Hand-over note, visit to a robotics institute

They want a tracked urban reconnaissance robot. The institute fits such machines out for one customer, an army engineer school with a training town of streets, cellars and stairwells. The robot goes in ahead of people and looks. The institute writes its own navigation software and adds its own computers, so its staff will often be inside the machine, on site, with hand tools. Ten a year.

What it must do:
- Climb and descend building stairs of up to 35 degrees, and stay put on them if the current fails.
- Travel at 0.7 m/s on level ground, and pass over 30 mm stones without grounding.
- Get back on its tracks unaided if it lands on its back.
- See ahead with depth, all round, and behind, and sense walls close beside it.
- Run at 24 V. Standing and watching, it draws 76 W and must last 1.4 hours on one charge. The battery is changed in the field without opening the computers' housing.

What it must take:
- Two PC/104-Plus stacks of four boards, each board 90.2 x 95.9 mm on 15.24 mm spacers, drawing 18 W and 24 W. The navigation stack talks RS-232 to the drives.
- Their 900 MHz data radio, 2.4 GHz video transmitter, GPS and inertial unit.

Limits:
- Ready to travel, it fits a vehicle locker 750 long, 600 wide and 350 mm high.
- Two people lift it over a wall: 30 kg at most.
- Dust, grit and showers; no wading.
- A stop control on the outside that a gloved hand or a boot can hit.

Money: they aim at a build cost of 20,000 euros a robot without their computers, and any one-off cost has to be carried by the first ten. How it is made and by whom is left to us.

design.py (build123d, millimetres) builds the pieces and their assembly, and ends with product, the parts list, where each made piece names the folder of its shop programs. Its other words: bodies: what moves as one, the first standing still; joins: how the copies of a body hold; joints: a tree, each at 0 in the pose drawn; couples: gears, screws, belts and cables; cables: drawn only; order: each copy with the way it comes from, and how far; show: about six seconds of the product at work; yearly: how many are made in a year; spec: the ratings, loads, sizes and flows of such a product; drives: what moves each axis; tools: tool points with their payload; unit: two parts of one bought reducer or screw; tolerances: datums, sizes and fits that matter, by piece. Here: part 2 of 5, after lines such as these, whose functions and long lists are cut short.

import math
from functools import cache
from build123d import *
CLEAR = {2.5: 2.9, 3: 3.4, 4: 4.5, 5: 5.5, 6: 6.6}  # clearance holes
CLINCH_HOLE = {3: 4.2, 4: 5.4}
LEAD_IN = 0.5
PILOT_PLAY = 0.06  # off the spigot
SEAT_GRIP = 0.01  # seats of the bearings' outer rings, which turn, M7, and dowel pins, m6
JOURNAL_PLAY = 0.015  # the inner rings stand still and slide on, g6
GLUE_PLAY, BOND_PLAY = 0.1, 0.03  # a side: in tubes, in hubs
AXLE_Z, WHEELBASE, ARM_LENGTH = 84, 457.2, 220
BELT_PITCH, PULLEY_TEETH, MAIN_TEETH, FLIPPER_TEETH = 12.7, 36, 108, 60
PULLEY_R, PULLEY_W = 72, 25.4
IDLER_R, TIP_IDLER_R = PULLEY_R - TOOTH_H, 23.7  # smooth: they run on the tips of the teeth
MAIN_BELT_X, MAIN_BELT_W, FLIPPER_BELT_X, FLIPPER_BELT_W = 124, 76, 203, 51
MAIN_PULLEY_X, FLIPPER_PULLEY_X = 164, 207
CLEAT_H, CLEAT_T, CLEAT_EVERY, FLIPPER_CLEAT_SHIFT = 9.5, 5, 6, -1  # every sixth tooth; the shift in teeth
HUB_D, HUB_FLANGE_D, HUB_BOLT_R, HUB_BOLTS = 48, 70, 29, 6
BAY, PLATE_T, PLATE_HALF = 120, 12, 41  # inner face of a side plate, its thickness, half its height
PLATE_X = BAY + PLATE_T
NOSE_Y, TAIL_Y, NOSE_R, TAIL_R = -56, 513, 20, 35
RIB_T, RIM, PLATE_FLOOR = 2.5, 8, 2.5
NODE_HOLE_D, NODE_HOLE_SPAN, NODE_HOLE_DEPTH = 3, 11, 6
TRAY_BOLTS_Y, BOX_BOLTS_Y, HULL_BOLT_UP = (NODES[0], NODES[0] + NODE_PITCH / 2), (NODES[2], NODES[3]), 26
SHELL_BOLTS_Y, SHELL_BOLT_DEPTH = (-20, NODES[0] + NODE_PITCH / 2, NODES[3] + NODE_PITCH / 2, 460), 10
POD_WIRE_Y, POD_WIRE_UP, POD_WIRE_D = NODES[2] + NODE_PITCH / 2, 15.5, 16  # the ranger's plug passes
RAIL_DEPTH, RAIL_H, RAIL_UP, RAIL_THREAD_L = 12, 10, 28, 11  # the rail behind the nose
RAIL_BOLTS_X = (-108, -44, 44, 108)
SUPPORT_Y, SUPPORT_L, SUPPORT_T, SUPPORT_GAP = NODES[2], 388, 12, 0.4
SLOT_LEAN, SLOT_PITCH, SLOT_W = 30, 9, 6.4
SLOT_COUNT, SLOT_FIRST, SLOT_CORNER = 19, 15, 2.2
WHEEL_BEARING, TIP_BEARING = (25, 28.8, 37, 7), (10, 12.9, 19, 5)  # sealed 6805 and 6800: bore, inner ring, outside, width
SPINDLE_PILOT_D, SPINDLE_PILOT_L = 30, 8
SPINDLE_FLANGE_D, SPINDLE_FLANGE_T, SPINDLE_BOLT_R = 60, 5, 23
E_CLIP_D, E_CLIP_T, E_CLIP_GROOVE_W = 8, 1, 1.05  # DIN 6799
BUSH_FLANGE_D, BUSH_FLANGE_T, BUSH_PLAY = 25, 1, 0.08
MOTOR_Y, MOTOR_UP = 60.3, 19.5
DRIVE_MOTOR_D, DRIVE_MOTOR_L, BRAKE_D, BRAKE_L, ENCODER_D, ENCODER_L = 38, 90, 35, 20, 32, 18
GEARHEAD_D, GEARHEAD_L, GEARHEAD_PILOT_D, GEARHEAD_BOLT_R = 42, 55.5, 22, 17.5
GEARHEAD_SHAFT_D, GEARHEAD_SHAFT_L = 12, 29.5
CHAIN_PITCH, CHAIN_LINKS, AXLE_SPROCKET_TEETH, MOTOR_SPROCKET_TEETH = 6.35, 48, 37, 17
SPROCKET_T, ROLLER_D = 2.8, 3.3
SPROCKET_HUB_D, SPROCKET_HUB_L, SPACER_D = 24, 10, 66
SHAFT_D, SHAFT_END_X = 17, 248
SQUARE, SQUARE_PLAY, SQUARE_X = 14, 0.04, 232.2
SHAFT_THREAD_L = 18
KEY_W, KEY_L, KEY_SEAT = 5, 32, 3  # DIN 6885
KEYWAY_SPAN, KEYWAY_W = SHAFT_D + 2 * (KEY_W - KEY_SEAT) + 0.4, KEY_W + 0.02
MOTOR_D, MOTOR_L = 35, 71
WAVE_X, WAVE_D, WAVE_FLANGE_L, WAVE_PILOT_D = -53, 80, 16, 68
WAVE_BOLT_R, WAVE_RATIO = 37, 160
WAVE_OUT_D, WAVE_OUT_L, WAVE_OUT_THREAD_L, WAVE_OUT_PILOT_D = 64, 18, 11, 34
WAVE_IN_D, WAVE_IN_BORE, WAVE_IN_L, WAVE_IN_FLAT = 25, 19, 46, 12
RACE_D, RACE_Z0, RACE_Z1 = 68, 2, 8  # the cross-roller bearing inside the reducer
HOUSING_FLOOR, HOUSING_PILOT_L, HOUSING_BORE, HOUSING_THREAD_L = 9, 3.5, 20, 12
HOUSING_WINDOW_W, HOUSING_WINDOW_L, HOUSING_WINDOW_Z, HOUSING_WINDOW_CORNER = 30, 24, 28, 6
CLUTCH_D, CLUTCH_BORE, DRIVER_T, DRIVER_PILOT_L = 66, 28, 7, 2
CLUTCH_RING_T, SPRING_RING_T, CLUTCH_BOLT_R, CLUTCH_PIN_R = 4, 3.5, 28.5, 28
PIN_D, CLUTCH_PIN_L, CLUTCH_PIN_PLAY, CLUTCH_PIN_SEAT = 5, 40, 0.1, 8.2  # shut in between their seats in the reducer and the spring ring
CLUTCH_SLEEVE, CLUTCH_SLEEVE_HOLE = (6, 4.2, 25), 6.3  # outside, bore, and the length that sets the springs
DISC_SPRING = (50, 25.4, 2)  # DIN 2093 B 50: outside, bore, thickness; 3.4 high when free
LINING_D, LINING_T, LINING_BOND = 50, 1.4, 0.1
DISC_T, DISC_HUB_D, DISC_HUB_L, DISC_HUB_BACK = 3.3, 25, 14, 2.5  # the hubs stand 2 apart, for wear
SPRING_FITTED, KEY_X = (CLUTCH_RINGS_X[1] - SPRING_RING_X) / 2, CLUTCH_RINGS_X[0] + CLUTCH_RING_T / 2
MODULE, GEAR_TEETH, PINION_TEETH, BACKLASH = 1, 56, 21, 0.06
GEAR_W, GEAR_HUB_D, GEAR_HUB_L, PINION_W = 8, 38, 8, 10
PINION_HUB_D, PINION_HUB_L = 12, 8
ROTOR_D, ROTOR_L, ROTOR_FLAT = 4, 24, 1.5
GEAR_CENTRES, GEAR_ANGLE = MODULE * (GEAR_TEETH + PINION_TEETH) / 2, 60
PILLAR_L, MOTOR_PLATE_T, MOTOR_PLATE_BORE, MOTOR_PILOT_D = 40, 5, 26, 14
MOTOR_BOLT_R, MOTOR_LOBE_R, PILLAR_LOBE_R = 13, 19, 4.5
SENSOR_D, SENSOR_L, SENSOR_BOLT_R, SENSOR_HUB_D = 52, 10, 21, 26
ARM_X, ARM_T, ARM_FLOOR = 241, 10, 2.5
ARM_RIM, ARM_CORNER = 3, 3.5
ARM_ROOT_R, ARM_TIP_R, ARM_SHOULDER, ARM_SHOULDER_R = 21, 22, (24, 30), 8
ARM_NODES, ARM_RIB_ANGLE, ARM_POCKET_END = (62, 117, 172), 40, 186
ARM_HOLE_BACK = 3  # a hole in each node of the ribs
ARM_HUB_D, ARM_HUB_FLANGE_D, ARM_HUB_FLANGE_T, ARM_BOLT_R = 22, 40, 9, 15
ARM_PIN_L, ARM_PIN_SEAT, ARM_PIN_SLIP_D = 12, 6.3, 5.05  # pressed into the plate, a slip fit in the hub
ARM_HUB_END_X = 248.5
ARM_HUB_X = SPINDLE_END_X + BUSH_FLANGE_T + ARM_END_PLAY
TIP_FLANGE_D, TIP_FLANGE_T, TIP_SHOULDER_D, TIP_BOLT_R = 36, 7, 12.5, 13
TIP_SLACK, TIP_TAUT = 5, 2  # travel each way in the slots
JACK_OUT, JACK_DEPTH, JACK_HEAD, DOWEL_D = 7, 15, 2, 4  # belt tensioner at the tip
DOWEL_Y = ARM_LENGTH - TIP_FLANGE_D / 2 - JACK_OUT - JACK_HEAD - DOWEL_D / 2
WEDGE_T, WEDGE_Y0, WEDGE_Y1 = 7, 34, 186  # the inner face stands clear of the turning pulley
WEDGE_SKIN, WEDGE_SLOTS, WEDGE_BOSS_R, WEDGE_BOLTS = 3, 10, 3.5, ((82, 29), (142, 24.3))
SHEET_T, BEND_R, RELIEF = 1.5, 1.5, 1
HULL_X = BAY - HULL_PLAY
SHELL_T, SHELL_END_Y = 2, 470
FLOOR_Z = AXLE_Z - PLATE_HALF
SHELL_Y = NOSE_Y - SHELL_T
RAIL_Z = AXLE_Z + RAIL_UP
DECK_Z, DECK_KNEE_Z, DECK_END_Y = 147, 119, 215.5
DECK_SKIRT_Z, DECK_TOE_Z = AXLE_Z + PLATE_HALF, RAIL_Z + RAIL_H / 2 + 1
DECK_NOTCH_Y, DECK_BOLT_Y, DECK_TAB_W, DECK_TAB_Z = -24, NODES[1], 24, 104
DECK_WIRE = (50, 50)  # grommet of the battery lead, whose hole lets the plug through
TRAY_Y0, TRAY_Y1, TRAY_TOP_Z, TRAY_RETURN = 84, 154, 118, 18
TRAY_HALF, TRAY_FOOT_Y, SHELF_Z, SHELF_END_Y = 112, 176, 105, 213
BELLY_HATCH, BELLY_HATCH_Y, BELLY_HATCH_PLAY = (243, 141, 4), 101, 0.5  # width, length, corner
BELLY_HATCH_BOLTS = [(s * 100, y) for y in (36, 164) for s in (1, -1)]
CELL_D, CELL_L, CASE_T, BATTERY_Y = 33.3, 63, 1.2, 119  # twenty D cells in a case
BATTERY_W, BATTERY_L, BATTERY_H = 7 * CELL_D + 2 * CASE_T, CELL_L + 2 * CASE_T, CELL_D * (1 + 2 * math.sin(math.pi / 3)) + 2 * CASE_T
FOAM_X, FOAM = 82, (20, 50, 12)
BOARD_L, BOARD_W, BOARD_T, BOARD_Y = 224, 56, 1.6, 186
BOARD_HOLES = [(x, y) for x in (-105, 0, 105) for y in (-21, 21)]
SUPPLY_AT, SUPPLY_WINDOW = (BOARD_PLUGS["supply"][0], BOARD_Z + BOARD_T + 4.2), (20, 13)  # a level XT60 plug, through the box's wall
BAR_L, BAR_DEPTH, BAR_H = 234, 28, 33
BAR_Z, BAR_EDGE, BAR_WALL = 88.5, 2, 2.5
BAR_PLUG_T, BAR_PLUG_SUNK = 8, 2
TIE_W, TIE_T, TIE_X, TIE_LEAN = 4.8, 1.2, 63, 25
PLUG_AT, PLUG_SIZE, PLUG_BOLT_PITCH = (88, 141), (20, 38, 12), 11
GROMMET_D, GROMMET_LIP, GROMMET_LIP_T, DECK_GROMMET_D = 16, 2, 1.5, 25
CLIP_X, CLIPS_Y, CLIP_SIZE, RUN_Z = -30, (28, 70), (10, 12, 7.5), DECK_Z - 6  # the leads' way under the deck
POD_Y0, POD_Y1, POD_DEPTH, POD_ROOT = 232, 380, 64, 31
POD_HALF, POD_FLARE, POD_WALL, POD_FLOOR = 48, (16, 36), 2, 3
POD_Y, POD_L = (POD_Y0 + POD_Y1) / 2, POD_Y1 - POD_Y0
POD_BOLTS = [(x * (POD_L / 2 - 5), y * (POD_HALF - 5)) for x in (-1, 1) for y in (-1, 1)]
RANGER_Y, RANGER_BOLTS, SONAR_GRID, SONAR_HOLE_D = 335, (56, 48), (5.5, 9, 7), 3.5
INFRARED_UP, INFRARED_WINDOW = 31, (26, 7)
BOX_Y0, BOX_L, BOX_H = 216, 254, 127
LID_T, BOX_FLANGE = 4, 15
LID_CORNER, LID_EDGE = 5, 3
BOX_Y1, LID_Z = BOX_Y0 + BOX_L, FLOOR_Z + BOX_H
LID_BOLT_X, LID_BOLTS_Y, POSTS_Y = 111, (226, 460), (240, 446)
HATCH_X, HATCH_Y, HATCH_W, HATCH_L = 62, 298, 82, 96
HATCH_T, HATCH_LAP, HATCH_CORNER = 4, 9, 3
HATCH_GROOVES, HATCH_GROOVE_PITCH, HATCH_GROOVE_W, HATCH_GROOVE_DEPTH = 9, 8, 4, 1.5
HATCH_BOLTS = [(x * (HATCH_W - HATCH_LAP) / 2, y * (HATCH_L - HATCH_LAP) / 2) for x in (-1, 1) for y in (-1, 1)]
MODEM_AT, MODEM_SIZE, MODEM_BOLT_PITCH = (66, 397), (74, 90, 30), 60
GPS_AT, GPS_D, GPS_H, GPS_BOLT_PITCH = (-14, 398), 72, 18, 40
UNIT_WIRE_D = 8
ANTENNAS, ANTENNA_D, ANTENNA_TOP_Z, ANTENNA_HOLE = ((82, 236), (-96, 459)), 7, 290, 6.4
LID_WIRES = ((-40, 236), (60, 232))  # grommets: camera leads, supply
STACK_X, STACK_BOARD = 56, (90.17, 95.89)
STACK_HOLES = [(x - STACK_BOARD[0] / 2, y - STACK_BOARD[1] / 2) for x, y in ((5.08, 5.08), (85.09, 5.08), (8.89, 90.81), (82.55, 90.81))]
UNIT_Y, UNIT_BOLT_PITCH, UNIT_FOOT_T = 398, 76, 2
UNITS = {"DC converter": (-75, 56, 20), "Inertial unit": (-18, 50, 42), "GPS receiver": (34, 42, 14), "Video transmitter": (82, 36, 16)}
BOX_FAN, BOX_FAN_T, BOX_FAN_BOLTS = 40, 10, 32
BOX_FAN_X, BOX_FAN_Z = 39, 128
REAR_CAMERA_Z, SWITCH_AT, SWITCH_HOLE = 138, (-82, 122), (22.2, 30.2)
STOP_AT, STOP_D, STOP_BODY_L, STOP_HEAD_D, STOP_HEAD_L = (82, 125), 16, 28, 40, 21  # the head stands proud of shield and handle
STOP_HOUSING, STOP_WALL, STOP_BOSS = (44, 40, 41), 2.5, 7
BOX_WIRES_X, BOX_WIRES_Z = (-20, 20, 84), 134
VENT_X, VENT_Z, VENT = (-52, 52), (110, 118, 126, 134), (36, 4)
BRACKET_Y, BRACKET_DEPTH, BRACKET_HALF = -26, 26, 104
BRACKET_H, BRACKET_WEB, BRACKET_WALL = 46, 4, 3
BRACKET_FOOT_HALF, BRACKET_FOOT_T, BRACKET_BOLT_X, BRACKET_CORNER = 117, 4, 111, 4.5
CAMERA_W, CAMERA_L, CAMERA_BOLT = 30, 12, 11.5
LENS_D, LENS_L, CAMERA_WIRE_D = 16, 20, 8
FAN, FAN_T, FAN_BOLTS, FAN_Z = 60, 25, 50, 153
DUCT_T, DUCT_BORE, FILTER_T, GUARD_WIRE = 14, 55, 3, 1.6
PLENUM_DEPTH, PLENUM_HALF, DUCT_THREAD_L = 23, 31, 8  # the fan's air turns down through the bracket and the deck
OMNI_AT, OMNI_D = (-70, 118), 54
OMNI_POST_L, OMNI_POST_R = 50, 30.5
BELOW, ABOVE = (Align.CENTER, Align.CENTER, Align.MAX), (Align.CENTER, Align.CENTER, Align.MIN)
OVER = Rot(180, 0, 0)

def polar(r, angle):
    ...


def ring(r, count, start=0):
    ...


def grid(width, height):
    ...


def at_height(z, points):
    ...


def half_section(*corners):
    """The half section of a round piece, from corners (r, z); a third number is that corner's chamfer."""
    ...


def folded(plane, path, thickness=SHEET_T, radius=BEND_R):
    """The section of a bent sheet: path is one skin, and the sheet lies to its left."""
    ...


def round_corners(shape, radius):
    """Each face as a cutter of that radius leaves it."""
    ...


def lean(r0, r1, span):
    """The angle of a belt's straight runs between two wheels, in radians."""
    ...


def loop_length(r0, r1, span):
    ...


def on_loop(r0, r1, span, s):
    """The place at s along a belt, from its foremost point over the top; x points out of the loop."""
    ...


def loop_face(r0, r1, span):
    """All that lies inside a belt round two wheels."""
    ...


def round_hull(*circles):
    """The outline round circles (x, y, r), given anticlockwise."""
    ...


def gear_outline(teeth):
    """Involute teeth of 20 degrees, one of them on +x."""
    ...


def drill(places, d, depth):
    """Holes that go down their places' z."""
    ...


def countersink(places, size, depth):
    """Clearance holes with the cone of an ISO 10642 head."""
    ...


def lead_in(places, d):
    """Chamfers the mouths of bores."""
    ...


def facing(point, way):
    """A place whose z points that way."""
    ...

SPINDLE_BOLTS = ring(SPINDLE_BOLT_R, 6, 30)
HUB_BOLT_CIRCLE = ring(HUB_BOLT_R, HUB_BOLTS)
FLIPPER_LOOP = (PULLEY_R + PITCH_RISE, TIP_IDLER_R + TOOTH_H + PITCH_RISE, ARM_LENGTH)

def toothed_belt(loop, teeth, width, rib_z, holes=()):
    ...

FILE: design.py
@cache
def make_flipper_belt():
    return toothed_belt(FLIPPER_LOOP, FLIPPER_TEETH, FLIPPER_BELT_W, FLIPPER_PULLEY_X + PULLEY_W / 2 - FLIPPER_BELT_X)


CLEAT_SECTION = [(0, -CLEAT_T / 2), (CLEAT_H - 0.8, -CLEAT_T / 2), (CLEAT_H, 0.8 - CLEAT_T / 2), (CLEAT_H, CLEAT_T / 2 - 0.8),
                 (CLEAT_H - 0.8, CLEAT_T / 2), (0, CLEAT_T / 2)]


def cleat(length):
    with BuildPart() as bar:
        with BuildSketch():
            Polygon(*CLEAT_SECTION, align=None)
        extrude(amount=length / 2, both=True)
    return bar.part


@cache
def make_main_cleat():
    return cleat(MAIN_BELT_W)


@cache
def make_flipper_cleat():
    return cleat(FLIPPER_BELT_W)


# ================================================================ track drives
CHAIN_LOOP = (AXLE_SPROCKET_TEETH * CHAIN_PITCH / math.tau, MOTOR_SPROCKET_TEETH * CHAIN_PITCH / math.tau, math.hypot(MOTOR_Y, MOTOR_UP))
CHAIN_ANGLE = math.degrees(math.atan2(MOTOR_UP, MOTOR_Y))


def sprocket_outline(teeth, gap_at):
    r = teeth * CHAIN_PITCH / math.tau
    with BuildSketch() as gap:
        Circle(ROLLER_D / 2 + 0.08)
        Polygon((-0.6, -1.6), (2.5, -2.9), (2.5, 2.9), (-0.6, 1.6), align=None)
    with BuildSketch() as outline:
        Circle(r + 1.7)
        with PolarLocations(r, teeth, gap_at):
            add(gap.sketch, mode=Mode.SUBTRACT)
    return outline.sketch


@cache
def make_axle_sprocket():
    with BuildPart() as sprocket:
        extrude(sprocket_outline(AXLE_SPROCKET_TEETH, 180 + CHAIN_ANGLE), SPROCKET_T)
        drill([Pos(0, 0, SPROCKET_T)], HUB_D, SPROCKET_T)
        drill(at_height(SPROCKET_T, HUB_BOLT_CIRCLE), CLEAR[4], SPROCKET_T)
    return sprocket.part


@cache
def make_motor_sprocket():
    with BuildPart() as sprocket:
        extrude(sprocket_outline(MOTOR_SPROCKET_TEETH, CHAIN_ANGLE), SPROCKET_T)
        Cylinder(SPROCKET_HUB_D / 2, SPROCKET_HUB_L, align=BELOW)
        Hole(GEARHEAD_SHAFT_D / 2)
        with Locations((GEARHEAD_SHAFT_D / 2, 0, 0)):
            Box(3.6, 4, 3 * SPROCKET_HUB_L, mode=Mode.SUBTRACT)
        drill([facing((0, SPROCKET_HUB_D / 2, -SPROCKET_HUB_L / 2 - 1), (0, 1, 0))], 4, SPROCKET_HUB_D / 2)
    return sprocket.part


@cache
def make_chain():
    pins = [on_loop(*CHAIN_LOOP, loop_length(*CHAIN_LOOP) * k / CHAIN_LINKS).position for k in range(CHAIN_LINKS)]
    with BuildSketch() as plates:
        add(loop_face(CHAIN_LOOP[0] + 2.1, CHAIN_LOOP[1] + 2.1, CHAIN_LOOP[2]))
        add(loop_face(CHAIN_LOOP[0] - 2.1, CHAIN_LOOP[1] - 2.1, CHAIN_LOOP[2]), mode=Mode.SUBTRACT)
        with Locations(*pins):
            Circle(2.9)
    with BuildPart() as chain:
        for way in (1, -1):
            extrude(Pos(0, 0, way * 1.6) * plates.sketch, 1.6, dir=(0, 0, way))
        with Locations(*pins):
            Cylinder(ROLLER_D / 2, 3.2)
    return chain.part


@cache
def make_drive_motor():
    """Gearhead, motor, brake and encoder; the flange lies on z = 0."""
    motor = -GEARHEAD_L - DRIVE_MOTOR_L
    brake, encoder = motor - BRAKE_L, motor - BRAKE_L - ENCODER_L
    bore, pilot = GEARHEAD_SHAFT_D / 2 + 0.03, (GEARHEAD_PILOT_D - PILOT_PLAY) / 2
    with BuildPart() as case:
        revolve(half_section((0, encoder), (ENCODER_D / 2, encoder, 1), (ENCODER_D / 2, brake), (BRAKE_D / 2, brake, 1), (BRAKE_D / 2, motor),
                             (DRIVE_MOTOR_D / 2, motor, 1), (DRIVE_MOTOR_D / 2, -GEARHEAD_L), (GEARHEAD_D / 2, -GEARHEAD_L, 1),
                             (GEARHEAD_D / 2, 0, LEAD_IN), (pilot, 0), (pilot, 3, LEAD_IN), (bore, 3), (bore, -20), (0, -20)), Axis.Z)
        drill(at_height(0, ring(GEARHEAD_BOLT_R, 4, 45)), 4, 10)
    return case.part


@cache
def make_drive_motor_shaft():
    with BuildPart() as shaft:
        revolve(half_section((0, -19.95), (GEARHEAD_SHAFT_D / 2 - 0.01, -19.95), (GEARHEAD_SHAFT_D / 2 - 0.01, GEARHEAD_SHAFT_L, LEAD_IN),
                             (0, GEARHEAD_SHAFT_L)), Axis.Z)
        with Locations((GEARHEAD_SHAFT_D / 2, 0, GEARHEAD_SHAFT_L - 1.5)):
            Box(3, 3.98, 14, align=BELOW)  # its key
    return shaft.part


# ================================================================ flipper drive
WAVE_BOLTS, PILLARS = ring(WAVE_BOLT_R, 12, 15), ring(WAVE_BOLT_R, 3)  # twelve screws hold 200 N m
DRIVER_BOLTS, CLUTCH_BOLTS, CLUTCH_PINS = ring(CLUTCH_BOLT_R, 6), ring(CLUTCH_BOLT_R, 6, 20), ring(CLUTCH_PIN_R, 6, 40)
FLIPPER_MOTOR_AT = polar(GEAR_CENTRES, GEAR_ANGLE)
FLIPPER_MOTOR_BOLTS = [(FLIPPER_MOTOR_AT[0] + x, FLIPPER_MOTOR_AT[1] + y) for x, y in ring(MOTOR_BOLT_R, 3, GEAR_ANGLE)]
SENSOR_BOLTS = ring(SENSOR_BOLT_R, 2)


@cache
def make_flipper_shaft():
    """Ground bar with a square at each end for the arms, and two keyseats for the clutch; one square bears the whole 127 N m at 405 MPa."""
    with BuildPart() as shaft:
        Cylinder(SHAFT_D / 2, 2 * SHAFT_END_X)
        for s in (1, -1):
            with BuildSketch(Plane.XY.offset(s * SQUARE_X)):
                Circle(SHAFT_D)
                Rectangle(SQUARE - SQUARE_PLAY, SQUARE - SQUARE_PLAY, mode=Mode.SUBTRACT)
            extrude(amount=s * (SHAFT_END_X - SQUARE_X), mode=Mode.SUBTRACT)
            with BuildSketch(Plane((s * (SHAFT_D / 2 - KEY_SEAT), 0, KEY_X), x_dir=(0, 0, 1), z_dir=(s, 0, 0))):
                SlotOverall(KEY_L, KEY_W)
            extrude(amount=KEY_SEAT, mode=Mode.SUBTRACT)
            drill([facing((0, 0, s * SHAFT_END_X), (0, 0, s))], 6, SHAFT_THREAD_L)
    return shaft.part


@cache
def make_key():
    with BuildPart() as key:
        with BuildSketch():
            SlotOverall(KEY_L, KEY_W)
        extrude(amount=KEY_W)
    return key.part


@cache
def make_wave_gear_housing():
    out, bore, pilot = WAVE_OUT_D / 2 + 0.04, WAVE_IN_D / 2 + 0.04, (WAVE_PILOT_D - PILOT_PLAY) / 2
    with BuildPart() as housing:
        revolve(half_section((out, -3), (pilot, -3, LEAD_IN), (pilot, 0), (WAVE_D / 2, 0), (WAVE_D / 2, WAVE_FLANGE_L, LEAD_IN), (33, WAVE_FLANGE_L),
                             (33, 28, 2), (bore, 28), (bore, 12), (out, 12),
                             (out, RACE_Z1 + 0.02), (RACE_D / 2 + 0.04, RACE_Z1 + 0.02), (RACE_D / 2 + 0.04, RACE_Z0 - 0.02), (out, RACE_Z0 - 0.02)),
                Axis.Z)
        drill(at_height(WAVE_FLANGE_L, WAVE_BOLTS), CLEAR[3], WAVE_FLANGE_L)
        drill(at_height(WAVE_FLANGE_L, PILLARS), 3, 8)
    return housing.part


@cache
def make_wave_gear_output():
    bore = WAVE_IN_D / 2 + 0.04
    with BuildPart() as output:
        revolve(half_section((WAVE_OUT_PILOT_D / 2, -WAVE_OUT_L), (WAVE_OUT_D / 2, -WAVE_OUT_L, LEAD_IN), (WAVE_OUT_D / 2, RACE_Z0),
                             (RACE_D / 2, RACE_Z0), (RACE_D / 2, RACE_Z1),
                             (WAVE_OUT_D / 2, RACE_Z1), (WAVE_OUT_D / 2, 11.95), (bore, 11.95), (bore, 3 - WAVE_OUT_L),
                             (WAVE_OUT_PILOT_D / 2, 3 - WAVE_OUT_L)), Axis.Z)
        drill([at * OVER for at in at_height(-WAVE_OUT_L, DRIVER_BOLTS)], 3, WAVE_OUT_THREAD_L)
        drill([at * OVER for at in at_height(-WAVE_OUT_L, CLUTCH_PINS)], PIN_D + SEAT_GRIP, CLUTCH_PIN_SEAT)
    return output.part


@cache
def make_wave_generator():
    with BuildPart() as generator:
        revolve(half_section((WAVE_IN_BORE / 2, -10), (WAVE_IN_D / 2 - 0.01, -10), (WAVE_IN_D / 2 - 0.01, WAVE_IN_L, LEAD_IN),
                             (WAVE_IN_BORE / 2, WAVE_IN_L)), Axis.Z)
        with Locations((WAVE_IN_FLAT + 1, 0, WAVE_IN_L)):
            Box(2, WAVE_IN_D, GEAR_W + GEAR_HUB_L + 1, align=BELOW, mode=Mode.SUBTRACT)
    return generator.part


def holder_nut_section(*rest):
    """The floor that a front holder's screws draw against the side plate, with its pilot."""
    pilot = (SPINDLE_PILOT_D - PILOT_PLAY) / 2
    return half_section((HOUSING_BORE / 2, HOUSING_FLOOR, LEAD_IN), (HOUSING_BORE / 2, -HOUSING_PILOT_L, LEAD_IN), (pilot, -HOUSING_PILOT_L, LEAD_IN),
                        (pilot, 0), *rest)


@cache
def make_clutch_housing():
    """Takes the flipper gear's torque to the right side plate; its windows show the linings' wear and let their dust out."""
    length = BAY + WAVE_X
    with BuildPart() as housing:
        revolve(holder_nut_section((WAVE_D / 2, 0, LEAD_IN), (WAVE_D / 2, length, LEAD_IN), (WAVE_PILOT_D / 2, length, LEAD_IN),
                                   (WAVE_PILOT_D / 2, HOUSING_FLOOR)), Axis.Z)
        drill(at_height(HOUSING_FLOOR, SPINDLE_BOLTS), 5, HOUSING_FLOOR)
        drill(at_height(length, WAVE_BOLTS), 3, HOUSING_THREAD_L)
        with BuildSketch(Plane.XZ):
            with Locations((0, HOUSING_WINDOW_Z)):
                RectangleRounded(HOUSING_WINDOW_W, HOUSING_WINDOW_L, HOUSING_WINDOW_CORNER)
        extrude(amount=WAVE_D, both=True, mode=Mode.SUBTRACT)
    return housing.part


@cache
def make_sensor_mount():
    with BuildPart() as mount:
        revolve(holder_nut_section((SPINDLE_FLANGE_D / 2, 0, LEAD_IN), (SPINDLE_FLANGE_D / 2, HOUSING_FLOOR, LEAD_IN)), Axis.Z)
        drill(at_height(HOUSING_FLOOR, SPINDLE_BOLTS), 5, HOUSING_FLOOR)
        drill(at_height(HOUSING_FLOOR, SENSOR_BOLTS), 3, HOUSING_FLOOR)
    return mount.part


@cache
def make_clutch_driver():
    """Six pins pass through it into the reducer's output, and take the whole torque at 39 MPa of shear."""
    pilot = (WAVE_OUT_PILOT_D - PILOT_PLAY) / 2
    with BuildPart() as driver:
        revolve(half_section((CLUTCH_BORE / 2, 0, LEAD_IN), (CLUTCH_D / 2, 0, LEAD_IN), (CLUTCH_D / 2, DRIVER_T, LEAD_IN), (pilot, DRIVER_T),
                             (pilot, DRIVER_T + DRIVER_PILOT_L, LEAD_IN), (CLUTCH_BORE / 2, DRIVER_T + DRIVER_PILOT_L, LEAD_IN)), Axis.Z)
        drill(at_height(DRIVER_T, CLUTCH_BOLTS), 4, DRIVER_T)
        drill(at_height(DRIVER_T, CLUTCH_PINS), PIN_D, DRIVER_T)
        countersink([at * OVER for at in at_height(0, DRIVER_BOLTS)], 3, DRIVER_T)
    return driver.part


@cache
def make_clutch_disc():
    """Two, keyed to the shaft back to back, slip at 127 N m: 5.3 kN, friction 0.3, four faces at a radius of 20, 3.9 MPa."""
    bore, back, front = SHAFT_D / 2 + 0.01, -DISC_HUB_BACK, DISC_HUB_L - DISC_HUB_BACK
    with BuildPart() as disc:
        revolve(half_section((bore, back, LEAD_IN), (DISC_HUB_D / 2, back, LEAD_IN), (DISC_HUB_D / 2, 0), (LINING_D / 2, 0, LEAD_IN),
                             (LINING_D / 2, DISC_T, LEAD_IN), (DISC_HUB_D / 2, DISC_T), (DISC_HUB_D / 2, front, LEAD_IN), (bore, front, LEAD_IN)),
                Axis.Z)
        Box(KEYWAY_SPAN, KEYWAY_W, 2 * DISC_HUB_L, mode=Mode.SUBTRACT)
    return disc.part


@cache
def make_clutch_lining():
    """Faced to thickness, and bonded to its plate under a press with epoxy film, which is no thicker than the gap left for it."""
    with BuildPart() as lining:
        with BuildSketch():
            Circle(LINING_D / 2)
            Circle(CLUTCH_BORE / 2, mode=Mode.SUBTRACT)
        extrude(amount=LINING_T)
    return lining.part


def clutch_ring_section(thickness):
    return half_section((CLUTCH_BORE / 2, 0, LEAD_IN), (CLUTCH_D / 2, 0, LEAD_IN), (CLUTCH_D / 2, thickness, LEAD_IN),
                        (CLUTCH_BORE / 2, thickness, LEAD_IN))


@cache
def make_clutch_ring():
    """Slides on the driver's pins, which take its share of the torque."""
    with BuildPart() as pressure:
        revolve(clutch_ring_section(CLUTCH_RING_T), Axis.Z)
        drill(at_height(CLUTCH_RING_T, CLUTCH_BOLTS), CLUTCH_SLEEVE_HOLE, CLUTCH_RING_T)
        drill(at_height(CLUTCH_RING_T, CLUTCH_PINS), PIN_D + CLUTCH_PIN_PLAY, CLUTCH_RING_T)
    return pressure.part


@cache
def make_spring_ring():
    """Its screws draw it down hard on six sleeves, so the springs need no setting."""
    with BuildPart() as retainer:
        revolve(clutch_ring_section(SPRING_RING_T), Axis.Z)
        drill(at_height(SPRING_RING_T, CLUTCH_BOLTS), CLEAR[4], SPRING_RING_T)
    return retainer.part


@cache
def make_clutch_spring():
    """Two disc springs in series, as fitted: pressed 2.4 in all, they give 5.3 kN. After 1.1 of wear the clutch still passes righting's 80 N m."""
    outside, bore, thick = DISC_SPRING[0] / 2, DISC_SPRING[1] / 2, DISC_SPRING[2]
    with BuildPart() as stack:
        for k, (low, high) in enumerate(((outside, bore), (bore, outside))):
            flat, z0, z1 = math.copysign(0.8, high - low), k * SPRING_FITTED, (k + 1) * SPRING_FITTED
            revolve(half_section((low, z0), (low + flat, z0), (high, z1 - thick), (high, z1), (high - flat, z1), (low, z0 + thick)), Axis.Z)
    return stack.part


@cache
def make_flipper_gear():
    """Hard anodised and greased; its flanks see 200 MPa when the clutch slips."""
    with BuildPart() as gear:
        extrude(gear_outline(GEAR_TEETH), GEAR_W, dir=(0, 0, 1))
        Cylinder(GEAR_HUB_D / 2, GEAR_HUB_L, align=BELOW)
        Hole(WAVE_IN_D / 2)
        drill([facing((GEAR_HUB_D / 2, 0, -GEAR_HUB_L / 2), (1, 0, 0))], 4, GEAR_HUB_D / 2)
    return gear.part


@cache
def make_flipper_pinion():
    with BuildPart() as pinion:
        extrude(gear_outline(PINION_TEETH), PINION_W, dir=(0, 0, 1))
        Cylinder(PINION_HUB_D / 2, PINION_W + PINION_HUB_L, align=ABOVE)
        Hole(ROTOR_D / 2)
        drill([facing((PINION_HUB_D / 2, 0, PINION_W + PINION_HUB_L / 2), (1, 0, 0))], 3, PINION_HUB_D / 2)
    return pinion.part


@cache
def make_motor_plate():
    with BuildPart() as plate:
        lobes = [(*at, PILLAR_LOBE_R) for at in PILLARS]
        extrude(round_hull(lobes[0], (*FLIPPER_MOTOR_AT, MOTOR_LOBE_R), *lobes[1:]), MOTOR_PLATE_T)
        drill([Pos(0, 0, MOTOR_PLATE_T)], MOTOR_PLATE_BORE, MOTOR_PLATE_T)
        drill(at_height(MOTOR_PLATE_T, [FLIPPER_MOTOR_AT]), MOTOR_PILOT_D, MOTOR_PLATE_T)
        lead_in(at_height(MOTOR_PLATE_T, [FLIPPER_MOTOR_AT]), MOTOR_PILOT_D)
        drill(at_height(MOTOR_PLATE_T, PILLARS), CLEAR[3], MOTOR_PLATE_T)
        drill(at_height(MOTOR_PLATE_T, FLIPPER_MOTOR_BOLTS), CLEAR[2.5], MOTOR_PLATE_T)
    return plate.part


@cache
def make_flipper_motor():
    """Motor and brake, of one diameter; the face lies on z = 0, the shaft toward -z."""
    bore, pilot, end = ROTOR_D / 2 + 0.03, (MOTOR_PILOT_D - PILOT_PLAY) / 2, MOTOR_L + BRAKE_L
    with BuildPart() as case:
        revolve(half_section((bore, -2), (pilot, -2, LEAD_IN), (pilot, 0), (MOTOR_D / 2, 0, LEAD_IN), (MOTOR_D / 2, end, 1),
                             (0, end), (0, 20), (bore, 20)), Axis.Z)
        drill([at * OVER for at in at_height(0, ring(MOTOR_BOLT_R, 3))], 2.5, 6)
    return case.part


@cache
def make_flipper_rotor():
    with BuildPart() as rotor:
        revolve(half_section((0, -ROTOR_L), (ROTOR_D / 2 - 0.005, -ROTOR_L, 0.3), (ROTOR_D / 2 - 0.005, 19.95), (0, 19.95)), Axis.Z)
        with Locations((ROTOR_FLAT + 1, 0, -ROTOR_L)):
            Box(2, ROTOR_D, ROTOR_L - 5, align=ABOVE, mode=Mode.SUBTRACT)
    return rotor.part


@cache
def make_angle_sensor():
    with BuildPart() as stator:
        revolve(half_section((SENSOR_HUB_D / 2 + 0.04, 0), (SENSOR_D / 2, 0, 1), (SENSOR_D / 2, SENSOR_L), (SENSOR_HUB_D / 2 + 0.04, SENSOR_L)),
                Axis.Z)
        drill(at_height(SENSOR_L, SENSOR_BOLTS), CLEAR[3], SENSOR_L)
    return stator.part


@cache
def make_angle_sensor_hub():
    with BuildPart() as hub:
        revolve(half_section((SHAFT_D / 2 + 0.01, -7), (SENSOR_HUB_D / 2, -7), (SENSOR_HUB_D / 2, SENSOR_L - 0.5),
                             (SHAFT_D / 2 + 0.01, SENSOR_L - 0.5)), Axis.Z)
        drill([facing((0, SENSOR_HUB_D / 2, -3.5), (0, 1, 0))], 3, SENSOR_HUB_D / 2)
    return hub.part


# ================================================================ flipper arms
ARM_BOLTS, ARM_PINS, TIP_BOLTS = ring(ARM_BOLT_R, 6), ring(ARM_BOLT_R, 2, 90), ring(TIP_BOLT_R, 6, 30)
BOTH_WEDGE_BOLTS = [(y, s * up) for s in (1, -1) for y, up in WEDGE_BOLTS]
ARM_HOLES = [(y - ARM_HOLE_BACK, 0) for y in ARM_NODES]


def arm_outline(inset=0):
    x, y = ARM_SHOULDER
    return round_hull((0, 0, ARM_ROOT_R - inset), (x, -y, ARM_SHOULDER_R - inset), (ARM_LENGTH, 0, ARM_TIP_R - inset), (x, y, ARM_SHOULDER_R - inset))


def herringbone_pockets():
    with BuildSketch() as pockets:
        add(arm_outline(ARM_RIM))
        Circle(ARM_ROOT_R, mode=Mode.SUBTRACT)
        Rectangle(2 * ARM_LENGTH, RIB_T, mode=Mode.SUBTRACT)
        with Locations((ARM_POCKET_END, 0)):
            Rectangle(ARM_LENGTH, ARM_LENGTH, align=(Align.MIN, Align.CENTER), mode=Mode.SUBTRACT)
        with Locations(*[Pos(y, 0) * Rot(0, 0, s * ARM_RIB_ANGLE) for y in ARM_NODES for s in (1, -1)]):
            Rectangle(ARM_NODES[0], RIB_T, align=(Align.MAX, Align.CENTER), mode=Mode.SUBTRACT)
        with Locations(*BOTH_WEDGE_BOLTS):
            Circle(WEDGE_BOSS_R, mode=Mode.SUBTRACT)
    return round_corners(Sketch([f for f in pockets.faces() if f.area > 200]), ARM_CORNER)


@cache
def make_arm_plate():
    with BuildPart() as arm:
        with BuildSketch():
            add(arm_outline())
            with Locations(*[(ARM_LENGTH + (TIP_TAUT - TIP_SLACK) / 2 + x, y) for x, y in TIP_BOLTS]):
                SlotCenterToCenter(TIP_SLACK + TIP_TAUT, CLEAR[3], mode=Mode.SUBTRACT)
        extrude(amount=ARM_T)
        extrude(Pos(0, 0, ARM_FLOOR) * herringbone_pockets(), ARM_T, mode=Mode.SUBTRACT)
        drill([Pos(0, 0, ARM_T)], ARM_HUB_D, ARM_T)
        lead_in([OVER], ARM_HUB_D)
        drill(at_height(ARM_T, ARM_BOLTS), CLEAR[4], ARM_T)
        drill([at * OVER for at in at_height(0, ARM_PINS)], PIN_D, ARM_PIN_SEAT)
        drill(at_height(ARM_T, BOTH_WEDGE_BOLTS), 3, ARM_T)
        drill([Pos(DOWEL_Y, 0, ARM_T)], DOWEL_D, ARM_T)
        drill(at_height(ARM_T, ARM_HOLES), NODE_HOLE_D, ARM_T)
    return arm.part


def arm_hub_section():
    back, seat, end = (x - ARM_X for x in (ARM_HUB_X, SQUARE_X, ARM_HUB_END_X))
    core, mouth, pilot = SQUARE / 2 - 1, (SHAFT_D + 0.5) / 2, (ARM_HUB_D - PILOT_PLAY) / 2
    return half_section((core, seat), (mouth, seat), (mouth, back), (BUSH_FLANGE_D / 2, back), (BUSH_FLANGE_D / 2, -ARM_HUB_FLANGE_T),
                        (ARM_HUB_FLANGE_D / 2, -ARM_HUB_FLANGE_T, LEAD_IN), (ARM_HUB_FLANGE_D / 2, 0, LEAD_IN), (pilot, 0), (pilot, end, LEAD_IN),
                        (core, end))


@cache
def make_arm_hub():
    """z = 0 bears on the arm plate; the square takes the flipper shaft, and two pins, shut in between blind holes, pass its torque on."""
    with BuildPart() as hub:
        revolve(arm_hub_section(), Axis.Z)
        Box(SQUARE, SQUARE, 4 * ARM_T, mode=Mode.SUBTRACT)
        drill(at_height(0, ARM_BOLTS), 4, ARM_HUB_FLANGE_T)
        drill(at_height(0, ARM_PINS), ARM_PIN_SLIP_D, ARM_PIN_SEAT)
    return hub.part


@cache
def make_flipper_support():
    """A slotted wedge between the arm's edge and the belt."""
    slope = lean(IDLER_R, TIP_IDLER_R, ARM_LENGTH)
    top = lambda y: (IDLER_R - SUPPORT_GAP - y * math.sin(slope)) / math.cos(slope)
    taper = (ARM_SHOULDER[1] + ARM_SHOULDER_R - ARM_TIP_R) / (ARM_LENGTH - ARM_SHOULDER[0])
    foot = lambda y: ARM_TIP_R + (ARM_LENGTH - y) * taper
    slant = math.tan(math.radians(SLOT_LEAN)) / 2
    with BuildPart() as wedge:
        with BuildSketch() as outline:
            nose = WEDGE_Y0 + (top(WEDGE_Y0) - foot(WEDGE_Y0)) * slant
            (y0, up0), (y1, up1) = WEDGE_BOLTS
            Polygon((nose, foot(nose) - 2), (y0 - 12, foot(y0 - 12) - 2), (y0 - 6, up0 - 5), (y1 + 6, up1 - 5), (WEDGE_Y1, foot(WEDGE_Y1) - 2),
                    (WEDGE_Y1, top(WEDGE_Y1)), (WEDGE_Y0, top(WEDGE_Y0)), align=None)
            fillet(outline.vertices(), 3.2)
            for k in range(WEDGE_SLOTS):
                y = nose + WEDGE_SKIN + k * SLOT_PITCH
                back = (top(y) - foot(y) - 2 * WEDGE_SKIN) * slant
                with BuildSketch(mode=Mode.SUBTRACT) as slot:
                    Polygon(*[(u, foot(u) + WEDGE_SKIN / 2) for u in (y, y + SLOT_W)],
                            *[(u - back, top(u - back) - WEDGE_SKIN) for u in (y + SLOT_W, y)], align=None)
                    fillet(slot.vertices(), SLOT_CORNER)
        extrude(amount=WEDGE_T / 2, both=True)
        drill(at_height(WEDGE_T / 2, WEDGE_BOLTS), CLEAR[3], WEDGE_T)
    return wedge.part


@cache
def make_tip_holder():
    """z = 0 bears on the arm's inner face."""
    r, shoulder, groove = (TIP_BEARING[0] - JOURNAL_PLAY) / 2, FLIPPER_PULLEY_X + PULLEY_W - ARM_X, FLIPPER_PULLEY_X - ARM_X
    with BuildPart() as holder:
        revolve(half_section((0, groove - 3), (r, groove - 3, LEAD_IN), (r, groove - E_CLIP_GROOVE_W), (E_CLIP_D / 2, groove - E_CLIP_GROOVE_W),
                             (E_CLIP_D / 2, groove), (r, groove), (r, shoulder),
                             (TIP_SHOULDER_D / 2, shoulder), (TIP_SHOULDER_D / 2, -TIP_FLANGE_T), (TIP_FLANGE_D / 2, -TIP_FLANGE_T, LEAD_IN),
                             (TIP_FLANGE_D / 2, 0, LEAD_IN), (0, 0)), Axis.Z)
        drill(at_height(0, TIP_BOLTS), 3, TIP_FLANGE_T)
        drill([facing((-TIP_FLANGE_D / 2, 0, -TIP_FLANGE_T / 2), (-1, 0, 0))], 3, JACK_DEPTH)
    return holder.part


# ================================================================ hull: these pieces lie as in the robot
BEND = BEND_R + SHEET_T  # from a sheet's outer corner to where its flat begins
SHELL_BOLTS = [(s * (BAY + PLATE_T / 2), y) for s in (1, -1) for y in SHELL_BOLTS_Y]
TIE_SLOTS = [(-TIE_X, 2 * TIE_W), (0, 6 * TIE_W), (TIE_X, 2 * TIE_W)]
BRACKET_BOLTS = [(s * BRACKET_BOLT_X, BRACKET_Y + BRACKET_DEPTH / 2) for s in (1, -1)]
OMNI_POSTS = [(OMNI_AT[0] + x, OMNI_AT[1] + y) for x, y in ring(OMNI_POST_R, 4, 45)]
PLUG_BOLTS = [(PLUG_AT[0] + s * PLUG_BOLT_PITCH / 2, PLUG_AT[1] + PLUG_SIZE[1] / 4) for s in (1, -1)]
BOARD_BOLTS = [(x, BOARD_Y + y) for x, y in BOARD_HOLES]


def side_holes(ys, z, d):
    """Holes through both side walls of a folded piece."""
    drill([facing((s * HULL_X, y, z), (s, 0, 0)) for s in (1, -1) for y in ys], d, SHEET_T)


def belly_hatch_outline(play=0):
    width, length, corner = BELLY_HATCH
    with BuildSketch() as outline:
        with Locations((0, BELLY_HATCH_Y)):
            RectangleRounded(width + 2 * play, length + 2 * play, corner + play)
    return outline.sketch


@cache
def make_belly_shell():
    with BuildPart() as shell:
        path = [(SHELL_Y, RAIL_Z + RAIL_H / 2), (SHELL_Y, FLOOR_Z - SHELL_T), (SHELL_END_Y, FLOOR_Z - SHELL_T)]
        extrude(folded(Plane.YZ, path, SHELL_T, NOSE_R), PLATE_X, both=True)
        drill(at_height(FLOOR_Z, SHELL_BOLTS), CLEAR[3], SHELL_T)
        drill([facing((x, SHELL_Y, RAIL_Z), (0, -1, 0)) for x in RAIL_BOLTS_X], CLEAR[3], SHELL_T)
        with BuildSketch(Plane.XZ.offset(-NOSE_Y)):
            for x, width in TIE_SLOTS:
                with Locations(*[(x, BAR_Z + s * (BAR_H / 2 + 1.5)) for s in (1, -1)]):
                    RectangleRounded(width, 3, 0.5)
        extrude(amount=SHELL_T, mode=Mode.SUBTRACT)
        extrude(Pos(0, 0, FLOOR_Z) * belly_hatch_outline(BELLY_HATCH_PLAY), -SHELL_T, mode=Mode.SUBTRACT)
    return shell.part


@cache
def make_belly_hatch():
    """Lies flush in the shell, on the belly rail, the tray's foot and the side plates; it carries the battery and is the skid under the motors."""
    with BuildPart() as hatch:
        extrude(Pos(0, 0, FLOOR_Z) * belly_hatch_outline(), -SHELL_T)
        drill(at_height(FLOOR_Z, BELLY_HATCH_BOLTS), CLEAR[4], SHELL_T)
    return hatch.part

@cache
def make_deck():
    """Covers motors, battery and controller, and lifts off with its cameras; the nose fan blows through its notch."""
    lip_y, lip_z = SHELL_Y - SHEET_T, RAIL_Z - RAIL_H / 2
    with BuildPart() as deck:
        slope = [(DECK_NOTCH_Y, DECK_Z), (lip_y + DECK_Z - DECK_KNEE_Z, DECK_Z), (lip_y, DECK_KNEE_Z), (lip_y, lip_z)]
        extrude(folded(Plane.YZ, slope), HULL_X, both=True)
        with Locations((0, DECK_NOTCH_Y, DECK_Z)):
            Box(2 * (HULL_X - BEND - RELIEF), 3, SHEET_T, align=(Align.CENTER, Align.MIN, Align.MAX))
        across = [(HULL_X, DECK_TAB_Z), (HULL_X, DECK_Z), (-HULL_X, DECK_Z), (-HULL_X, DECK_TAB_Z)]
        extrude(folded(Plane.XZ.offset(-DECK_END_Y), across), DECK_END_Y - DECK_NOTCH_Y - 3)
        with BuildSketch(Plane.YZ):
            with Locations((DECK_NOTCH_Y, DECK_SKIRT_Z)):
                Rectangle(DECK_END_Y - DECK_NOTCH_Y, DECK_SKIRT_Z - DECK_TAB_Z, align=(Align.MIN, Align.MAX))
            with Locations((DECK_BOLT_Y, DECK_SKIRT_Z)):
                RectangleRounded(DECK_TAB_W, 2 * (DECK_SKIRT_Z - DECK_TAB_Z), 4, mode=Mode.SUBTRACT)
        extrude(amount=BAY, both=True, mode=Mode.SUBTRACT)
        # Each skirt runs on under the slope and down behind the side plate's round nose, and keeps fingers and grit from the gears.
        with BuildSketch(Plane.YZ.offset(HULL_X), Plane.YZ.offset(SHEET_T - HULL_X)):
            toe, top = lip_y + DECK_TOE_Z - DECK_KNEE_Z + BEND + RELIEF, DECK_Z - BEND - RELIEF
            Polygon((toe, DECK_TOE_Z), (DECK_NOTCH_Y, DECK_TOE_Z), (DECK_NOTCH_Y, DECK_SKIRT_Z), (0, DECK_SKIRT_Z), (0, top),
                    (toe + top - DECK_TOE_Z, top), align=None)
        extrude(amount=-SHEET_T)
        with Locations((0, DECK_NOTCH_Y, lip_z)):
            Box(FAN + 2, FAN, FAN, align=(Align.CENTER, Align.MAX, Align.MIN), mode=Mode.SUBTRACT)
        with Locations((0, BRACKET_Y, DECK_Z)):
            Box(DUCT_BORE, PLENUM_DEPTH, SHEET_T, align=(Align.CENTER, Align.MIN, Align.MAX), mode=Mode.SUBTRACT)
        drill([facing((x, lip_y, RAIL_Z), (0, -1, 0)) for x in RAIL_BOLTS_X], CLEAR[3], SHEET_T)
        side_holes([DECK_BOLT_Y], AXLE_Z + HULL_BOLT_UP, CLINCH_HOLE[4])
        drill(at_height(DECK_Z, BRACKET_BOLTS), CLINCH_HOLE[4], SHEET_T)
        drill(at_height(DECK_Z, OMNI_POSTS + PLUG_BOLTS), CLINCH_HOLE[3], SHEET_T)
        drill(at_height(DECK_Z, [DECK_WIRE]), DECK_GROMMET_D, SHEET_T)
    return deck.part


@cache
def make_battery_tray():
    """A cage round the battery, open below; its rear wall folds into a foot for the hatch and into the controller's shelf."""
    low, high, foot_z = FLOOR_Z + BEND + RELIEF, SHELF_Z + SHEET_T - BEND - RELIEF, FLOOR_Z + SHEET_T
    with BuildPart() as tray:
        half = [(HULL_X - TRAY_RETURN, TRAY_Y0), (HULL_X, TRAY_Y0), (HULL_X, TRAY_Y1)]
        extrude(folded(Plane.XY.offset(low), [*half, *[(-x, y) for x, y in reversed(half)]]), TRAY_TOP_Z - low)
        with Locations((0, TRAY_Y1, high)):
            Box(2 * BAY, BEND + RELIEF, TRAY_TOP_Z - high, align=(Align.CENTER, Align.MAX, Align.MIN), mode=Mode.SUBTRACT)
        extrude(folded(Plane.YZ, [(TRAY_FOOT_Y, foot_z), (TRAY_Y1, foot_z), (TRAY_Y1, SHELF_Z), (SHELF_END_Y, SHELF_Z)]), TRAY_HALF, both=True)
        for s in (1, -1):
            side_holes(TRAY_BOLTS_Y, AXLE_Z + s * HULL_BOLT_UP, 4)
        drill(at_height(foot_z, BELLY_HATCH_BOLTS[2:]), CLINCH_HOLE[4], SHEET_T)
        drill(at_height(SHELF_Z + SHEET_T, BOARD_BOLTS), CLINCH_HOLE[3], SHEET_T)
    return tray.part


@cache
def make_battery():
    """Twenty D cells in rows of 7, 6 and 7, shut in an insulating case."""
    with BuildPart() as pack:
        with BuildSketch(Plane.XZ):
            RectangleRounded(BATTERY_W, BATTERY_H, CELL_D / 4, align=(Align.CENTER, Align.MIN))
        extrude(amount=BATTERY_L / 2, both=True)
        fillet(pack.edges().filter_by(Plane.XZ), CASE_T + 1)
    return pack.part


@cache
def make_battery_pad():
    with BuildPart() as pad:
        Box(*FOAM, align=BELOW)
    return pad.part


@cache
def make_controller_board():
    with BuildPart() as board:
        with BuildSketch():
            Rectangle(BOARD_L, BOARD_W)
            with Locations(*BOARD_HOLES):
                Circle(1.6, mode=Mode.SUBTRACT)
        extrude(amount=BOARD_T)
    return board.part


@cache
def make_nose_bar():
    with BuildPart() as bar:
        with BuildSketch(Plane.YZ):
            RectangleRounded(BAR_DEPTH, BAR_H, BAR_EDGE)
            Rectangle(BAR_DEPTH - 2 * BAR_WALL, BAR_H - 2 * BAR_WALL, mode=Mode.SUBTRACT)
        extrude(amount=BAR_L / 2, both=True)
    return bar.part


@cache
def make_bar_plug():
    with BuildPart() as plug:
        with BuildSketch():
            RectangleRounded(BAR_DEPTH - 2 * (BAR_WALL + GLUE_PLAY), BAR_H - 2 * (BAR_WALL + GLUE_PLAY), 1)
        extrude(amount=-BAR_PLUG_T)
    return plug.part


def cable_tie(lean_angle, bridge):
    """A tie round the nose bar and the shell, with the bar's middle as origin; bridge lifts it over another."""
    depth = BAR_DEPTH + SHELL_T + 2 * bridge
    with BuildPart() as tie:
        with BuildSketch(Plane.YZ):
            with Locations((SHELL_T / 2, 0)):
                RectangleRounded(depth + 2 * TIE_T, BAR_H + 2 * TIE_T, TIE_T + 1)
                RectangleRounded(depth, BAR_H, 1, mode=Mode.SUBTRACT)
        extrude(amount=BAR_H, both=True)
        Box(TIE_W, 2 * BAR_H, 2 * BAR_H, rotation=(0, lean_angle, 0), mode=Mode.INTERSECT)
        if not lean_angle:
            with Locations((0, BAR_DEPTH / 2 - 6, BAR_H / 2)):
                Box(TIE_W + 3.2, 7, 6.5, align=ABOVE)
    return tie.part


@cache
def make_cable_tie():
    return cable_tie(0, 0)


@cache
def make_inner_crossed_tie():
    return cable_tie(-TIE_LEAN, 0)


@cache
def make_outer_crossed_tie():
    return cable_tie(TIE_LEAN, TIE_T)


@cache
def make_battery_socket():
    width, length, height = PLUG_SIZE
    with BuildPart() as socket:
        Box(width, length / 2, height, align=(Align.CENTER, Align.MIN, Align.MIN))
        fillet(socket.edges().filter_by(Axis.Y), 1.5)
        with Locations((0, 0, height / 2)):
            Box(width - 4, 10, height - 4, mode=Mode.SUBTRACT)
        drill([Pos(x - PLUG_AT[0], y - PLUG_AT[1], height) for x, y in PLUG_BOLTS], CLEAR[3], height)
    return socket.part


@cache
def make_battery_plug():
    width, length, height = PLUG_SIZE
    with BuildPart() as plug:
        Box(width, length / 2, height, align=(Align.CENTER, Align.MAX, Align.MIN))
        fillet(plug.edges().filter_by(Axis.Y), 1.5)
        with Locations((0, 0, height / 2)):
            Box(width - 4, 10, height - 4)
    return plug.part


# Hole, bore and the wall that it grips. Grommets are slit, and go round a lead after its plug has passed the hole; the slit isn't drawn
GROMMETS = {"Deck grommet": (DECK_GROMMET_D, 8, SHEET_T), "Box grommet": (GROMMET_D, 11, SHEET_T), "Lid grommet": (GROMMET_D, 13, LID_T),
            "Pod grommet": (POD_WIRE_D, 5.5, PLATE_FLOOR), "Camera grommet": (CAMERA_WIRE_D, 5.5, BRACKET_WEB - GROMMET_LIP_T)}


@cache
def make_grommet(name):
    hole, bore, wall = GROMMETS[name]
    waist, lip, back = hole / 2, hole / 2 + GROMMET_LIP, -wall - GROMMET_LIP_T
    with BuildPart() as grommet:
        revolve(half_section((bore / 2, back), (waist + 0.6, back), (waist + 0.6, -wall), (waist, -wall), (waist, 0), (lip, 0),
                             (lip, GROMMET_LIP_T, 0.8), (bore / 2, GROMMET_LIP_T)), Axis.Z)
    return grommet.part


@cache
def make_cable_clip():
    """Holds the nose fan's lead up from the flipper gears."""
    drop = DECK_Z - SHEET_T - RUN_Z
    with BuildPart() as clip:
        Box(*CLIP_SIZE, align=BELOW)
        with BuildSketch(Plane.XZ):
            with Locations((0, -drop)):
                Circle(1.5)
                Rectangle(CLIP_SIZE[0], 1.4, align=(Align.MIN, Align.CENTER))
        extrude(amount=CLIP_SIZE[1], both=True, mode=Mode.SUBTRACT)
    return clip.part


# ================================================================ side pods
RANGER_SCREWS = [(RANGER_Y - POD_Y + x, y) for x, y in grid(*RANGER_BOLTS)]


@cache
def make_side_pod():
    """Houses the flank's rangers inside the track's loop; it flares past the track supports."""
    def section(inset, floor, top):
        half = [(POD_ROOT - inset, floor), (POD_ROOT - inset, POD_FLARE[0] + inset / 2), (POD_HALF - inset, POD_FLARE[1] + inset / 2),
                (POD_HALF - inset, top)]
        return [*half, *[(-u, v) for u, v in reversed(half)]]
    with BuildPart() as pod:
        with BuildSketch(Plane.YZ):
            Polygon(*section(0, 0, POD_DEPTH), align=None)
        extrude(amount=POD_L / 2, both=True)
        with BuildSketch(Plane.YZ):
            Polygon(*section(POD_WALL, POD_FLOOR, POD_DEPTH), align=None)
        extrude(amount=POD_L / 2 - POD_WALL, both=True, mode=Mode.SUBTRACT)
        with Locations(*at_height(POD_DEPTH, POD_BOLTS)):
            Box(8, 8, 14, align=BELOW)
        drill(at_height(POD_DEPTH, POD_BOLTS), 2.3, 12)
        drill([Pos(y - POD_Y, 0, POD_FLOOR) for y in BOX_BOLTS_Y], CLEAR[4], POD_FLOOR)
        drill([Pos(POD_WIRE_Y - POD_Y, s * POD_WIRE_UP, POD_FLOOR) for s in (1, -1)], POD_WIRE_D, POD_FLOOR)
    return pod.part


@cache
def make_pod_cover():
    pitch, columns, rows = SONAR_GRID
    with BuildPart() as cover:
        with BuildSketch():
            RectangleRounded(POD_L, 2 * POD_HALF, 2)
            with Locations(*POD_BOLTS, *RANGER_SCREWS):
                Circle(CLEAR[3] / 2, mode=Mode.SUBTRACT)
            with Locations((RANGER_Y - POD_Y, 0)):
                with GridLocations(pitch, pitch, columns, rows):
                    Circle(SONAR_HOLE_D / 2, mode=Mode.SUBTRACT)
                with GridLocations(0, 2 * INFRARED_UP, 1, 2):
                    SlotOverall(*INFRARED_WINDOW, mode=Mode.SUBTRACT)
        extrude(amount=SHEET_T)
    return cover.part


@cache
def make_ranger():
    """One sonar and two infrared rangers on a board, whose spacers end at z = 0."""
    with BuildPart() as ranger:
        with Locations((0, 0, -14)):
            Box(64, 78, 1.6, align=BELOW)
            Cylinder(21.5, 12, align=ABOVE)
            with GridLocations(0, 2 * INFRARED_UP, 1, 2):
                Box(29, 13, 13, align=ABOVE)
            with Locations(*grid(*RANGER_BOLTS)):
                Cylinder(3, 14, align=ABOVE)
        drill(at_height(0, grid(*RANGER_BOLTS)), 3, 9)
    return ranger.part


# ================================================================ electronics box
BOX_TOP_Z = LID_Z - LID_T
LID_BOLTS, POSTS = ([(s * LID_BOLT_X, y) for s in (1, -1) for y in ys] for ys in (LID_BOLTS_Y, POSTS_Y))
STACK_BOLTS = [(s * STACK_X + x, HATCH_Y + y) for s in (1, -1) for x, y in STACK_HOLES]
UNIT_BOLTS = [(x, UNIT_Y + s * UNIT_BOLT_PITCH / 2) for x, _, _ in UNITS.values() for s in (1, -1)]
BOX_FAN_SCREWS = [(s * BOX_FAN_X + x, BOX_FAN_Z + z) for s in (1, -1) for x, z in grid(BOX_FAN_BOLTS, BOX_FAN_BOLTS)]
CAMERA_BOLTS = [(s * CAMERA_BOLT, s * CAMERA_BOLT) for s in (1, -1)]
STOP_BOLTS = grid(STOP_HOUSING[0] - STOP_BOSS, STOP_HOUSING[1] - STOP_BOSS)
STOP_SCREWS = [(STOP_AT[0] + x, STOP_AT[1] + z) for x, z in STOP_BOLTS]
ALL_HATCH_BOLTS = [(s * HATCH_X + x, HATCH_Y + y) for s in (1, -1) for x, y in HATCH_BOLTS]
LID_UNIT_BOLTS = [(x, y + s * pitch / 2) for (x, y), pitch in ((MODEM_AT, MODEM_BOLT_PITCH), (GPS_AT, GPS_BOLT_PITCH)) for s in (1, -1)]


@cache
def make_electronics_box():
    wall_z, inner = FLOOR_Z + BEND + SHEET_T, HULL_X - SHEET_T
    with BuildPart() as box:
        half = [(HULL_X, FLOOR_Z), (HULL_X, BOX_TOP_Z), (HULL_X - BOX_FLANGE, BOX_TOP_Z)]
        extrude(folded(Plane.XZ.offset(BEND + RELIEF - BOX_Y1), [*[(-x, z) for x, z in reversed(half)], *half]), BOX_L - 2 * (BEND + RELIEF))
        along = [(BOX_Y0, BOX_TOP_Z), (BOX_Y0, FLOOR_Z), (BOX_Y1, FLOOR_Z), (BOX_Y1, BOX_TOP_Z)]
        extrude(folded(Plane.YZ, along), HULL_X - BEND - RELIEF, both=True)
        # Above their bends the walls run on and close the corners.
        with Locations(*[(s * (HULL_X - SHEET_T / 2), BOX_Y0 + BOX_L / 2, wall_z) for s in (1, -1)]):
            Box(SHEET_T, BOX_L, BOX_TOP_Z - BEND - RELIEF - wall_z, align=ABOVE)
        with Locations((0, BOX_Y0 + SHEET_T / 2, wall_z), (0, BOX_Y1 - SHEET_T / 2, wall_z)):
            Box(2 * (inner - 0.3), SHEET_T, BOX_TOP_Z - wall_z, align=ABOVE)
        for s in (1, -1):
            side_holes(BOX_BOLTS_Y, AXLE_Z + s * HULL_BOLT_UP, CLINCH_HOLE[4])
        side_holes([POD_WIRE_Y], AXLE_Z + POD_WIRE_UP, POD_WIRE_D + GROMMET_LIP)
        drill(at_height(BOX_TOP_Z, LID_BOLTS + POSTS), CLINCH_HOLE[3], SHEET_T)
        drill(at_height(FLOOR_Z + SHEET_T, STACK_BOLTS + UNIT_BOLTS), CLINCH_HOLE[3], SHEET_T)
        with BuildSketch(Plane.XZ.offset(-BOX_Y0)):  # front wall: leads, and the air from the nose fan
            with Locations(*[(x, BOX_WIRES_Z) for x in BOX_WIRES_X]):
                Circle(GROMMET_D / 2)
            with Locations(*[(x, z) for x in VENT_X for z in VENT_Z]):
                SlotOverall(*VENT)
            with Locations(SUPPLY_AT):
                RectangleRounded(*SUPPLY_WINDOW, 2)
        extrude(amount=-SHEET_T, mode=Mode.SUBTRACT)
        with BuildSketch(Plane.XZ.offset(-BOX_Y1)):  # rear wall: fans, camera, main switch, stop button
            for k, width in ((-2.5, 20), (-1.5, 32), (-0.5, 36), (0.5, 36), (1.5, 32), (2.5, 20)):
                with Locations(*[(s * BOX_FAN_X, BOX_FAN_Z + 6 * k) for s in (1, -1)]):
                    SlotOverall(width, 4)
            with Locations(*BOX_FAN_SCREWS, *STOP_SCREWS, *[(x, REAR_CAMERA_Z + z) for x, z in CAMERA_BOLTS]):
                Circle(CLEAR[3] / 2)
            with Locations((0, REAR_CAMERA_Z)):
                Circle(LENS_D / 2 + 0.5)
            with Locations(STOP_AT):
                Circle(GROMMET_D / 2)
            with Locations(SWITCH_AT):
                Rectangle(*SWITCH_HOLE)
        extrude(amount=SHEET_T, mode=Mode.SUBTRACT)
    return box.part


@cache
def make_box_lid():
    """Its top lies on z = 0."""
    with BuildPart() as lid:
        with BuildSketch():
            with Locations((0, BOX_Y0 + BOX_L / 2)):
                RectangleRounded(2 * BAY, BOX_L, LID_CORNER)
        extrude(amount=-LID_T)
        fillet(lid.edges().group_by(Axis.Z)[-1], LID_EDGE)
        with BuildSketch():
            with Locations((HATCH_X, HATCH_Y), (-HATCH_X, HATCH_Y)):
                RectangleRounded(HATCH_W - 2 * HATCH_LAP, HATCH_L - 2 * HATCH_LAP, 6)
        extrude(amount=-LID_T, mode=Mode.SUBTRACT)
        drill(at_height(0, LID_BOLTS + POSTS + LID_UNIT_BOLTS), CLEAR[3], LID_T)
        drill(at_height(0, ALL_HATCH_BOLTS), 3, LID_T)
        drill(at_height(0, [MODEM_AT, GPS_AT]), UNIT_WIRE_D, LID_T)
        drill(at_height(0, ANTENNAS), ANTENNA_HOLE, LID_T)
        drill(at_height(0, LID_WIRES), GROMMET_D, LID_T)
    return lid.part


@cache
def make_stack_hatch():
    with BuildPart() as hatch:
        with BuildSketch():
            RectangleRounded(HATCH_W, HATCH_L, HATCH_CORNER)
        extrude(amount=HATCH_T)
        with BuildSketch(Plane.XY.offset(HATCH_T)):
            with GridLocations(0, HATCH_GROOVE_PITCH, 1, HATCH_GROOVES):
                SlotOverall(HATCH_W - HATCH_LAP, HATCH_GROOVE_W)
        extrude(amount=-HATCH_GROOVE_DEPTH, mode=Mode.SUBTRACT)
        countersink(at_height(HATCH_T, HATCH_BOLTS), 3, HATCH_T)
    return hatch.part
